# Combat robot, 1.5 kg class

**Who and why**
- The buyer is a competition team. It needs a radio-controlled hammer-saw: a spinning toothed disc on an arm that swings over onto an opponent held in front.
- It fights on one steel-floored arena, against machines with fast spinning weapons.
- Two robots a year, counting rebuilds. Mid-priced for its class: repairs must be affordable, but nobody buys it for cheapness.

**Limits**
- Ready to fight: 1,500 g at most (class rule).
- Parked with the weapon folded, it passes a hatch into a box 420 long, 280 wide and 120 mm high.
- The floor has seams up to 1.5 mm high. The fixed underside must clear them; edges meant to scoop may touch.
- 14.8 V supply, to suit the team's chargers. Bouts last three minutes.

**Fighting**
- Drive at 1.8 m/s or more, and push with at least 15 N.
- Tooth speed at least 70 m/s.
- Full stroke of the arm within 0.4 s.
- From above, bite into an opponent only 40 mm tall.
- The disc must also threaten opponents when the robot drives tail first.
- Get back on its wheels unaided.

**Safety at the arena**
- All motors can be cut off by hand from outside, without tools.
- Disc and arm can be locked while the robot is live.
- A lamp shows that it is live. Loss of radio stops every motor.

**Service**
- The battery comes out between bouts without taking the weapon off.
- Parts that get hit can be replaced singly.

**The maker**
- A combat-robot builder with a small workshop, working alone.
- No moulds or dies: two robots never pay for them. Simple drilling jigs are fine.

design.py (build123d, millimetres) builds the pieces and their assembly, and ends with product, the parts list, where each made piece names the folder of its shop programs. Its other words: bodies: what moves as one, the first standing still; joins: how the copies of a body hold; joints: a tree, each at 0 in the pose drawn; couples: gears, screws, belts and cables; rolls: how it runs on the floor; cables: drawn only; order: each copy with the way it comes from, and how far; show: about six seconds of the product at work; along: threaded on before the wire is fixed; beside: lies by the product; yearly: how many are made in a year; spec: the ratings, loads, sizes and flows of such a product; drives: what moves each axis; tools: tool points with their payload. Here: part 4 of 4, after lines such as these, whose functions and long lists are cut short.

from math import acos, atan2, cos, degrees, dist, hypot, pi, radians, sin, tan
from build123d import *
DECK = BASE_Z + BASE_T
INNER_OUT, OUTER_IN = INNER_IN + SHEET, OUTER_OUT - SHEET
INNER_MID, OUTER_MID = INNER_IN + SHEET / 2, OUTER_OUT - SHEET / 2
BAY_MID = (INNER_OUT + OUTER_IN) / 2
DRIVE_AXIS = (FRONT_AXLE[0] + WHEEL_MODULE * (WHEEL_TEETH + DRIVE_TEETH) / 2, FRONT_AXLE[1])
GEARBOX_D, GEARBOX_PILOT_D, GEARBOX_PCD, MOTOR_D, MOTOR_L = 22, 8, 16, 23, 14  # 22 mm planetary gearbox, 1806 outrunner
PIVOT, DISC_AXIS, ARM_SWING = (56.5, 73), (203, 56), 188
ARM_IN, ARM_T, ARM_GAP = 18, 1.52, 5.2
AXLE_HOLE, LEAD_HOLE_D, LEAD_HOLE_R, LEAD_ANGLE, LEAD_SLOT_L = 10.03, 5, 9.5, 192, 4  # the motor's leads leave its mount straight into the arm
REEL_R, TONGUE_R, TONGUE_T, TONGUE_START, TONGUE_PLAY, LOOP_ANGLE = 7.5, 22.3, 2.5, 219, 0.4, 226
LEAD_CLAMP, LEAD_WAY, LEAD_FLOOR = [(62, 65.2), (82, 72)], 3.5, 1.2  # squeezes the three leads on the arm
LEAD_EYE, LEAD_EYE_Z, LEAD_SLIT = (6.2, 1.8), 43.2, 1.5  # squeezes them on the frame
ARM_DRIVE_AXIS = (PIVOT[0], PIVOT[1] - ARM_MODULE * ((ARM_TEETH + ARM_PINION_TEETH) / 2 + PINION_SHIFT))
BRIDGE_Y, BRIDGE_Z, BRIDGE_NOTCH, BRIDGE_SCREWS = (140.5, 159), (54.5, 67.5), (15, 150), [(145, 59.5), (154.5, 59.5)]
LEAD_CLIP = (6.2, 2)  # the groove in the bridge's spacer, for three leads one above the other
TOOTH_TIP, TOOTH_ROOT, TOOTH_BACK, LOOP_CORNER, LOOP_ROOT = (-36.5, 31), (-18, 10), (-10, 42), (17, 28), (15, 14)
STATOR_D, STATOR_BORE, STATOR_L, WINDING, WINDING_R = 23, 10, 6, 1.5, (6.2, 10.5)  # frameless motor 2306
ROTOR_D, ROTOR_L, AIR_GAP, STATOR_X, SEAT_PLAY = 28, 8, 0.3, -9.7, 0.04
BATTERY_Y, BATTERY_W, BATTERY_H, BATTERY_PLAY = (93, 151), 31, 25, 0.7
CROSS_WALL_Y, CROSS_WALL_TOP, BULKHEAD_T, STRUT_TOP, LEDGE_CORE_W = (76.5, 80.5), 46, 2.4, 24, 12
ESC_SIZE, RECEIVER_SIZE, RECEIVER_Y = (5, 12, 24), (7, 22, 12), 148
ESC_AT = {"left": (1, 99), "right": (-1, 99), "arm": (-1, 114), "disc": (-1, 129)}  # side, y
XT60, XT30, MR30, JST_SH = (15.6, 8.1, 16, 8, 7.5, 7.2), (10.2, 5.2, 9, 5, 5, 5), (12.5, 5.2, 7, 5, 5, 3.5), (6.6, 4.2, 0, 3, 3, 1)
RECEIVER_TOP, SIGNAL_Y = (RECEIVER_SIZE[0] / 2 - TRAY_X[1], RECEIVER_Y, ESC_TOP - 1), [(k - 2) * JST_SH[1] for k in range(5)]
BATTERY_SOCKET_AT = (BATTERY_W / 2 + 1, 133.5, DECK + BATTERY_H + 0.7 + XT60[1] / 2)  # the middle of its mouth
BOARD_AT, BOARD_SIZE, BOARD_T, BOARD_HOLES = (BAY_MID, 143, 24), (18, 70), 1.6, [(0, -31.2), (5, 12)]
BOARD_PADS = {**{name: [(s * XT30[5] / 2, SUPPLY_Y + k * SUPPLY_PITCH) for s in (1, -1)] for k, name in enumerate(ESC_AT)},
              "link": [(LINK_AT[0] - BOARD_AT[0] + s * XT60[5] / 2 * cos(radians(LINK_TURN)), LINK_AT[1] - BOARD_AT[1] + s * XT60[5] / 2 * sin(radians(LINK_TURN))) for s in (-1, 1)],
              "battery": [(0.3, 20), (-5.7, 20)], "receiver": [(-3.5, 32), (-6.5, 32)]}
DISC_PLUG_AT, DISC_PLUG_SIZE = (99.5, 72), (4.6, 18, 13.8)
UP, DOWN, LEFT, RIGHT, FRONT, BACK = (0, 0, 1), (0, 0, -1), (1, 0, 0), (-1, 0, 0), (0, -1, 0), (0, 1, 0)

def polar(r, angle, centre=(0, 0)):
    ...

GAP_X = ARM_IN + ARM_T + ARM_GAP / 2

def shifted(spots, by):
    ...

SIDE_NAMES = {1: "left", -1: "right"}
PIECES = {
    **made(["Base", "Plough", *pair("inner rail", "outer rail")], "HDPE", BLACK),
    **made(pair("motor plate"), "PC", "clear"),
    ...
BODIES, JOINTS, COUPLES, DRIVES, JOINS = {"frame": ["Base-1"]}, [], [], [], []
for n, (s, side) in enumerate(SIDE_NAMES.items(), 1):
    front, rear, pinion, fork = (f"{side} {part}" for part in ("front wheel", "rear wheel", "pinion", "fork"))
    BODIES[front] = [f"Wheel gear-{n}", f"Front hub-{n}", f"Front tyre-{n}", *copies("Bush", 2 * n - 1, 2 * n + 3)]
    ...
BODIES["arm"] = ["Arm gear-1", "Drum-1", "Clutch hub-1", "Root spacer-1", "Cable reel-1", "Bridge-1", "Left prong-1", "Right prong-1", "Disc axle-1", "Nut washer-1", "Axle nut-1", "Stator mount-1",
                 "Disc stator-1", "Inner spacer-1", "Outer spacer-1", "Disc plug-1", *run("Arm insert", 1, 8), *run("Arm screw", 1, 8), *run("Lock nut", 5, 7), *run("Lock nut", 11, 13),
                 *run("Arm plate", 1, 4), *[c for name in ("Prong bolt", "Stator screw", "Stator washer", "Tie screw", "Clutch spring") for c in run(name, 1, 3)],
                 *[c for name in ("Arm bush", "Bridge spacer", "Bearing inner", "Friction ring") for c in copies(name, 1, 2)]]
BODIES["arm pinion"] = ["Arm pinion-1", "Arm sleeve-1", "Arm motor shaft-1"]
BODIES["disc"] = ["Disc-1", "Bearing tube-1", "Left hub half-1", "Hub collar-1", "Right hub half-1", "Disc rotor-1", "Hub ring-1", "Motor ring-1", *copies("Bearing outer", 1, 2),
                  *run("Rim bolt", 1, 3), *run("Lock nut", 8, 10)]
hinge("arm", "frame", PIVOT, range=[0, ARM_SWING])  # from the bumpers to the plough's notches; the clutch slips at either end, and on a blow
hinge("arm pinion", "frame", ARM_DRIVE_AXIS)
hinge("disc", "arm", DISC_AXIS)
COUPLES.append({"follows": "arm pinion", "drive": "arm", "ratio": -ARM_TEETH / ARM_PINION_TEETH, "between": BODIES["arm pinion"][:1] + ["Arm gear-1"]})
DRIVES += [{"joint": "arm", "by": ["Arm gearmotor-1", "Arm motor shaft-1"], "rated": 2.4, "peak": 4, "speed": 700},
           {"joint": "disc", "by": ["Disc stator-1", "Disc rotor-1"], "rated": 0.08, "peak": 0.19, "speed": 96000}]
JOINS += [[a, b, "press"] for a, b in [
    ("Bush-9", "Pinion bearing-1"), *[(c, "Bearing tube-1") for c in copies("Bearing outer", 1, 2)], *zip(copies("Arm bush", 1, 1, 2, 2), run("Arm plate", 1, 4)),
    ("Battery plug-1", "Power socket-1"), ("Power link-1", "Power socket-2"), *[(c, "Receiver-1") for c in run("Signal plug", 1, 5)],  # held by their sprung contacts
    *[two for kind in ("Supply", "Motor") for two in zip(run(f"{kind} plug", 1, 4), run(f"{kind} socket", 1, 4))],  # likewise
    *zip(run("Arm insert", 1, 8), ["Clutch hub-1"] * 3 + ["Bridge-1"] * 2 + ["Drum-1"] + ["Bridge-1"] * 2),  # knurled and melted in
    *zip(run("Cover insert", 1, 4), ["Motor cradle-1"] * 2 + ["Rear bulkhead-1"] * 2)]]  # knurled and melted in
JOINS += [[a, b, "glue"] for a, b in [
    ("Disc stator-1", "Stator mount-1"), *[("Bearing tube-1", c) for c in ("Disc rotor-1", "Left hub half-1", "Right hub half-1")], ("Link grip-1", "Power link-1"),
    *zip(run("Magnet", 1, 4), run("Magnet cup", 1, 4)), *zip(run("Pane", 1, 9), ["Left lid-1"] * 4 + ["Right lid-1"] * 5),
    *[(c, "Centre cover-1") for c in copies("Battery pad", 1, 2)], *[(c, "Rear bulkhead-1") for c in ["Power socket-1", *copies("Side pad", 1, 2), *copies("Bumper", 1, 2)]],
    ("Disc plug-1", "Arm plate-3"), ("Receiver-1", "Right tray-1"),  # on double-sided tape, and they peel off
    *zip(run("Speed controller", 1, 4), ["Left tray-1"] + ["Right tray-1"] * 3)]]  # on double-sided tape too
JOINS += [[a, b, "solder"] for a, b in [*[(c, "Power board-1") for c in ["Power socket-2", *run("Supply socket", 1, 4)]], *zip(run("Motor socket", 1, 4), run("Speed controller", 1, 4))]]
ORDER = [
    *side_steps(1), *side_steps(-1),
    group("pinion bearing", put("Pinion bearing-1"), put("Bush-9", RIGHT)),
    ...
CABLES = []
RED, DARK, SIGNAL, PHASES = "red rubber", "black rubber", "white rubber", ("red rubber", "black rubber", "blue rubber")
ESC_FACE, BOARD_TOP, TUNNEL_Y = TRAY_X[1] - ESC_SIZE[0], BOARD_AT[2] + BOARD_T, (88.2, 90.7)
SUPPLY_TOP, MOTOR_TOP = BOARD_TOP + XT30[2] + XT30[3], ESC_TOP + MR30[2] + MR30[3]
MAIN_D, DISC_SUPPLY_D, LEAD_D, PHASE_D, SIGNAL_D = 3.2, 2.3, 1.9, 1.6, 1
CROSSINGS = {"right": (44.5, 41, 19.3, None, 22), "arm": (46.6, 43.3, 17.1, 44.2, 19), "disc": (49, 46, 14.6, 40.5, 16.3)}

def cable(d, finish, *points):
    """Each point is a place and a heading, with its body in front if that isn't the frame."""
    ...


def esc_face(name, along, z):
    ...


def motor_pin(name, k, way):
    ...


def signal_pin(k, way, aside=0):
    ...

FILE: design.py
for pole, finish in enumerate((RED, DARK)):
    pads = {name: shifted(spots, BOARD_AT)[pole] for name, spots in BOARD_PADS.items()}
    (mouth, y, z), step, lane = BATTERY_SOCKET_AT, 1 - 2 * pole, TUNNEL_Y[pole]
    pin_y = y + step * XT60[5] / 2
    cable(MAIN_D, finish, ((-6 - 2.5 * step, 104, DECK + BATTERY_H), (0, 1, 0.7)), ((-6 - 2.5 * step, 118, z), BACK), ((mouth - XT60[3], pin_y, z), LEFT))
    cable(MAIN_D, finish, ((mouth + XT60[2], pin_y, z), LEFT), ((39.5, pin_y + 8, z + 2 * step), BACK), ((40, 151, z + 2 * step), BACK), ((*pads["battery"], BOARD_TOP), DOWN))
    cable(PHASE_D, finish, ((*pads["left"], SUPPLY_TOP), UP), ((48 + step, 112.3, 44.5), FRONT), ((47 + step, 106.5, 37), DOWN), ((46 + step, 104, 25 + step), (0, -0.4, -1)),
          esc_face("left", 2, 18 + 1.5 * step))
    for name, (high, down, under, aside, entry) in CROSSINGS.items():
        along = [((-aside - 2.4 * (1 - pole), y, entry), BACK) for y in (99, ESC_AT[name][1] - 9)] if aside else []
        cable(DISC_SUPPLY_D if name == "disc" else PHASE_D, finish, ((*pads[name], SUPPLY_TOP), UP), ((43 + 1.3 * step, 111, high), FRONT), ((43 + 1.3 * step, 100, high), FRONT),
              ((down, lane, 36), DOWN), ((down, lane, under + 8), DOWN), ((down - 8, lane, under), RIGHT), ((-INNER_MID, lane, under), RIGHT), *along, esc_face(name, 2 * (2 * pole - 1), entry))
    five_volts = [(40, 166, 19, FRONT), (40, 113, 19, FRONT), (26, 97, 11, (-1, -1.5, 0)), (16, TUNNEL_Y[1], 11, RIGHT), (-16, TUNNEL_Y[1], 11, RIGHT), (-26, 97, 12, (-1, 1.5, 0.5)),
                  (-40, 113, 24, BACK), (-40, 144, 30, (0, 1, 0.6)), (-47, 154, 38, (-1, 0.5, 0))]
    cable(SIGNAL_D, finish, ((*pads["receiver"], BOARD_AT[2]), DOWN), *[((x, y, z + 1.2 * pole), way) for x, y, z, way in five_volts], signal_pin(4, DOWN, step))
for k, name in enumerate(("disc", "arm", "right")):
    y = ESC_AT[name][1]
    cable(SIGNAL_D, SIGNAL, signal_pin(k, UP), ((-48 + 1.2 * k, RECEIVER_Y + SIGNAL_Y[k] - 2, 36.5), (1, -1, -0.3)), ((-47 + 1.2 * k, y + 1, 29), (0, -1, -0.4)), esc_face(name, -4, 27))
cable(SIGNAL_D, SIGNAL, signal_pin(3, UP), ((-44, 149, 37), (1, -1, -0.3)), ((-40, 130, 31), FRONT), ((-40, 113, 28), FRONT), ((-24.5, 97, 10), (1, -1.5, -0.5)), ((-12, TUNNEL_Y[0], 11.5), LEFT),
      ((INNER_OUT, TUNNEL_Y[0], 11.5), LEFT), ((48, 91.5, 12), (1, 1.5, 0)), esc_face("left", -2, 12))
for k, finish in enumerate(PHASES):
    lift = 1.8 * (k - 1)
    for name, s in (("left", 1), ("right", -1)):
        start = (s * (BAY_MID + 1.8 * k), DRIVE_AXIS[0] + GEARBOX_D / 2 - 0.1, DRIVE_AXIS[1])
        cable(PHASE_D, finish, (start, BACK), ((s * (52 - lift), 88.5, 27), UP), ((s * (52 - lift), 88.5, 42), UP), ((s * (53 - lift / 2), 93.7 + lift, 48 + lift / 2), BACK),
              motor_pin(name, k, DOWN))
    cable(PHASE_D, finish, ((-39.5, ARM_DRIVE_AXIS[0] + GEARBOX_D / 2 - 0.2, ARM_DRIVE_AXIS[1] + lift), BACK), ((-43 + lift, 85, 42), BACK), ((-45 + lift, 106 + lift, 48), (-0.3, 1, 0)),
          motor_pin("arm", k, DOWN))


def bundled(k, at, heading, body="frame"):
    """One of the disc's three leads, where they lie in a triangle between the right plates."""
    dx, dn = (k - 1) * LEAD_D / 2, (-1) ** k * LEAD_D * sin(radians(60)) / 2
    return body, (LEAD_FLOOR / 2 - GAP_X + dx, *polar(dn, heading + 90, at)), (0, *polar(1, heading))


# The stroke winds 21 mm of lead from the loop onto the core, and the loop's bend rolls 59 degrees along the tongue. It is drawn with the arm folded
ON_TONGUE, ON_CORE = TONGUE_R - LEAD_D, REEL_R + LEAD_D
CLAMP_HEADING = degrees(atan2(LEAD_CLAMP[1][1] - LEAD_CLAMP[0][1], LEAD_CLAMP[1][0] - LEAD_CLAMP[0][0]))
for k, finish in enumerate(PHASES):
    abreast, clip = -GAP_X + (k - 1) * 2, BRIDGE_Z[0] - LEAD_CLIP[0] / 2 + (k - 1) * 2
    bullet = lambda way: ("arm", (-ARM_IN - ARM_T - DISC_PLUG_SIZE[0] / 2, DISC_PLUG_AT[0] + way * DISC_PLUG_SIZE[1] / 2, DISC_PLUG_AT[1] + (k - 1) * DISC_PLUG_SIZE[2] / 3), BACK)
    turn = polar((ON_TONGUE - ON_CORE) / 2, LOOP_ANGLE - 90, polar((ON_TONGUE + ON_CORE) / 2, LOOP_ANGLE, PIVOT))
    lead_y = ESC_AT["disc"][1] + (k - 1) * MR30[5]
    cable(LEAD_D, finish, motor_pin("disc", k, UP), ((-48.5, lead_y, 48.5), LEFT), ((-INNER_MID, lead_y + 1, 38), (1, 0, -0.3)), ((abreast, 117, 36), FRONT), ((abreast, 103, 37), FRONT),
          *[((abreast, y, LEAD_EYE_Z), FRONT) for y in (86, CROSS_WALL_Y[0])], bundled(k, (69, 48.7), 140),
          *[bundled(k, polar(ON_TONGUE, a, PIVOT), a - 90 - lag) for a, lag in ((282, 25), (255, 0), (LOOP_ANGLE, 0))], bundled(k, turn, LOOP_ANGLE + 180),
          *[bundled(k, polar(ON_CORE, a, PIVOT), a + 90) for a in (LOOP_ANGLE, 265)], *[bundled(k, at, CLAMP_HEADING, "arm") for at in LEAD_CLAMP], bullet(-1))
    end = polar(0.58 * LEAD_D, 120 * k - 30, polar(LEAD_HOLE_R, LEAD_ANGLE, DISC_AXIS))
    cable(LEAD_D, finish, bullet(1), bundled(k, (120, 63), -45, "arm"), *[("arm", (-ARM_IN - ARM_T - LEAD_CLIP[1] / 2, y, clip), BACK) for y in (BRIDGE_Y[0] - 2, BRIDGE_Y[1])],
          bundled(k, (188, 53.2), 5, "arm"), ("arm", (STATOR_X - STATOR_L / 2 - WINDING, *end), LEFT))

product = {
    "name": "1.5 kg hammer-saw combat robot",
    "yearly": 2,
    "pieces": PIECES,
    "bodies": BODIES,
    "joins": JOINS,
    "joints": JOINTS,
    "couples": COUPLES,
    "drives": DRIVES,
    "tools": [{"on": "Disc-1", "at": [0, *shifted([TOOTH_TIP], DISC_AXIS)[0]], "payload_kg": 0}],
    "rolls": {"along": list(FRONT), "wheels": [[f"{side} {end.lower()} wheel", f"{end} tyre-{n}"] for n, side in enumerate(SIDE_NAMES.values(), 1) for end in ("Front", "Rear")]},
    "beside": ["Lock pin-1", "Tooth shoe-1", "Tie strap-1"],
    "cables": CABLES,
    "order": ORDER,
    "show": [{"move": {"roll": 160, "disc": 720}, "seconds": 1.5}, {"move": {"arm": ARM_SWING, "disc": 2160}, "seconds": 1.2, "steady": True},
             {"move": {"disc": 3240}, "seconds": 0.8, "steady": True}, {"move": {"arm": 0, "disc": 4320}, "seconds": 1.2}, {"move": {"roll": 0, "disc": 5040}, "seconds": 1.3}],
    "spec": {"grams": 1500, "size": [244, 374, 99], "volts": 14.8, "run_hours": 0.05},  # the mass is the class limit, taken as an estimate
}
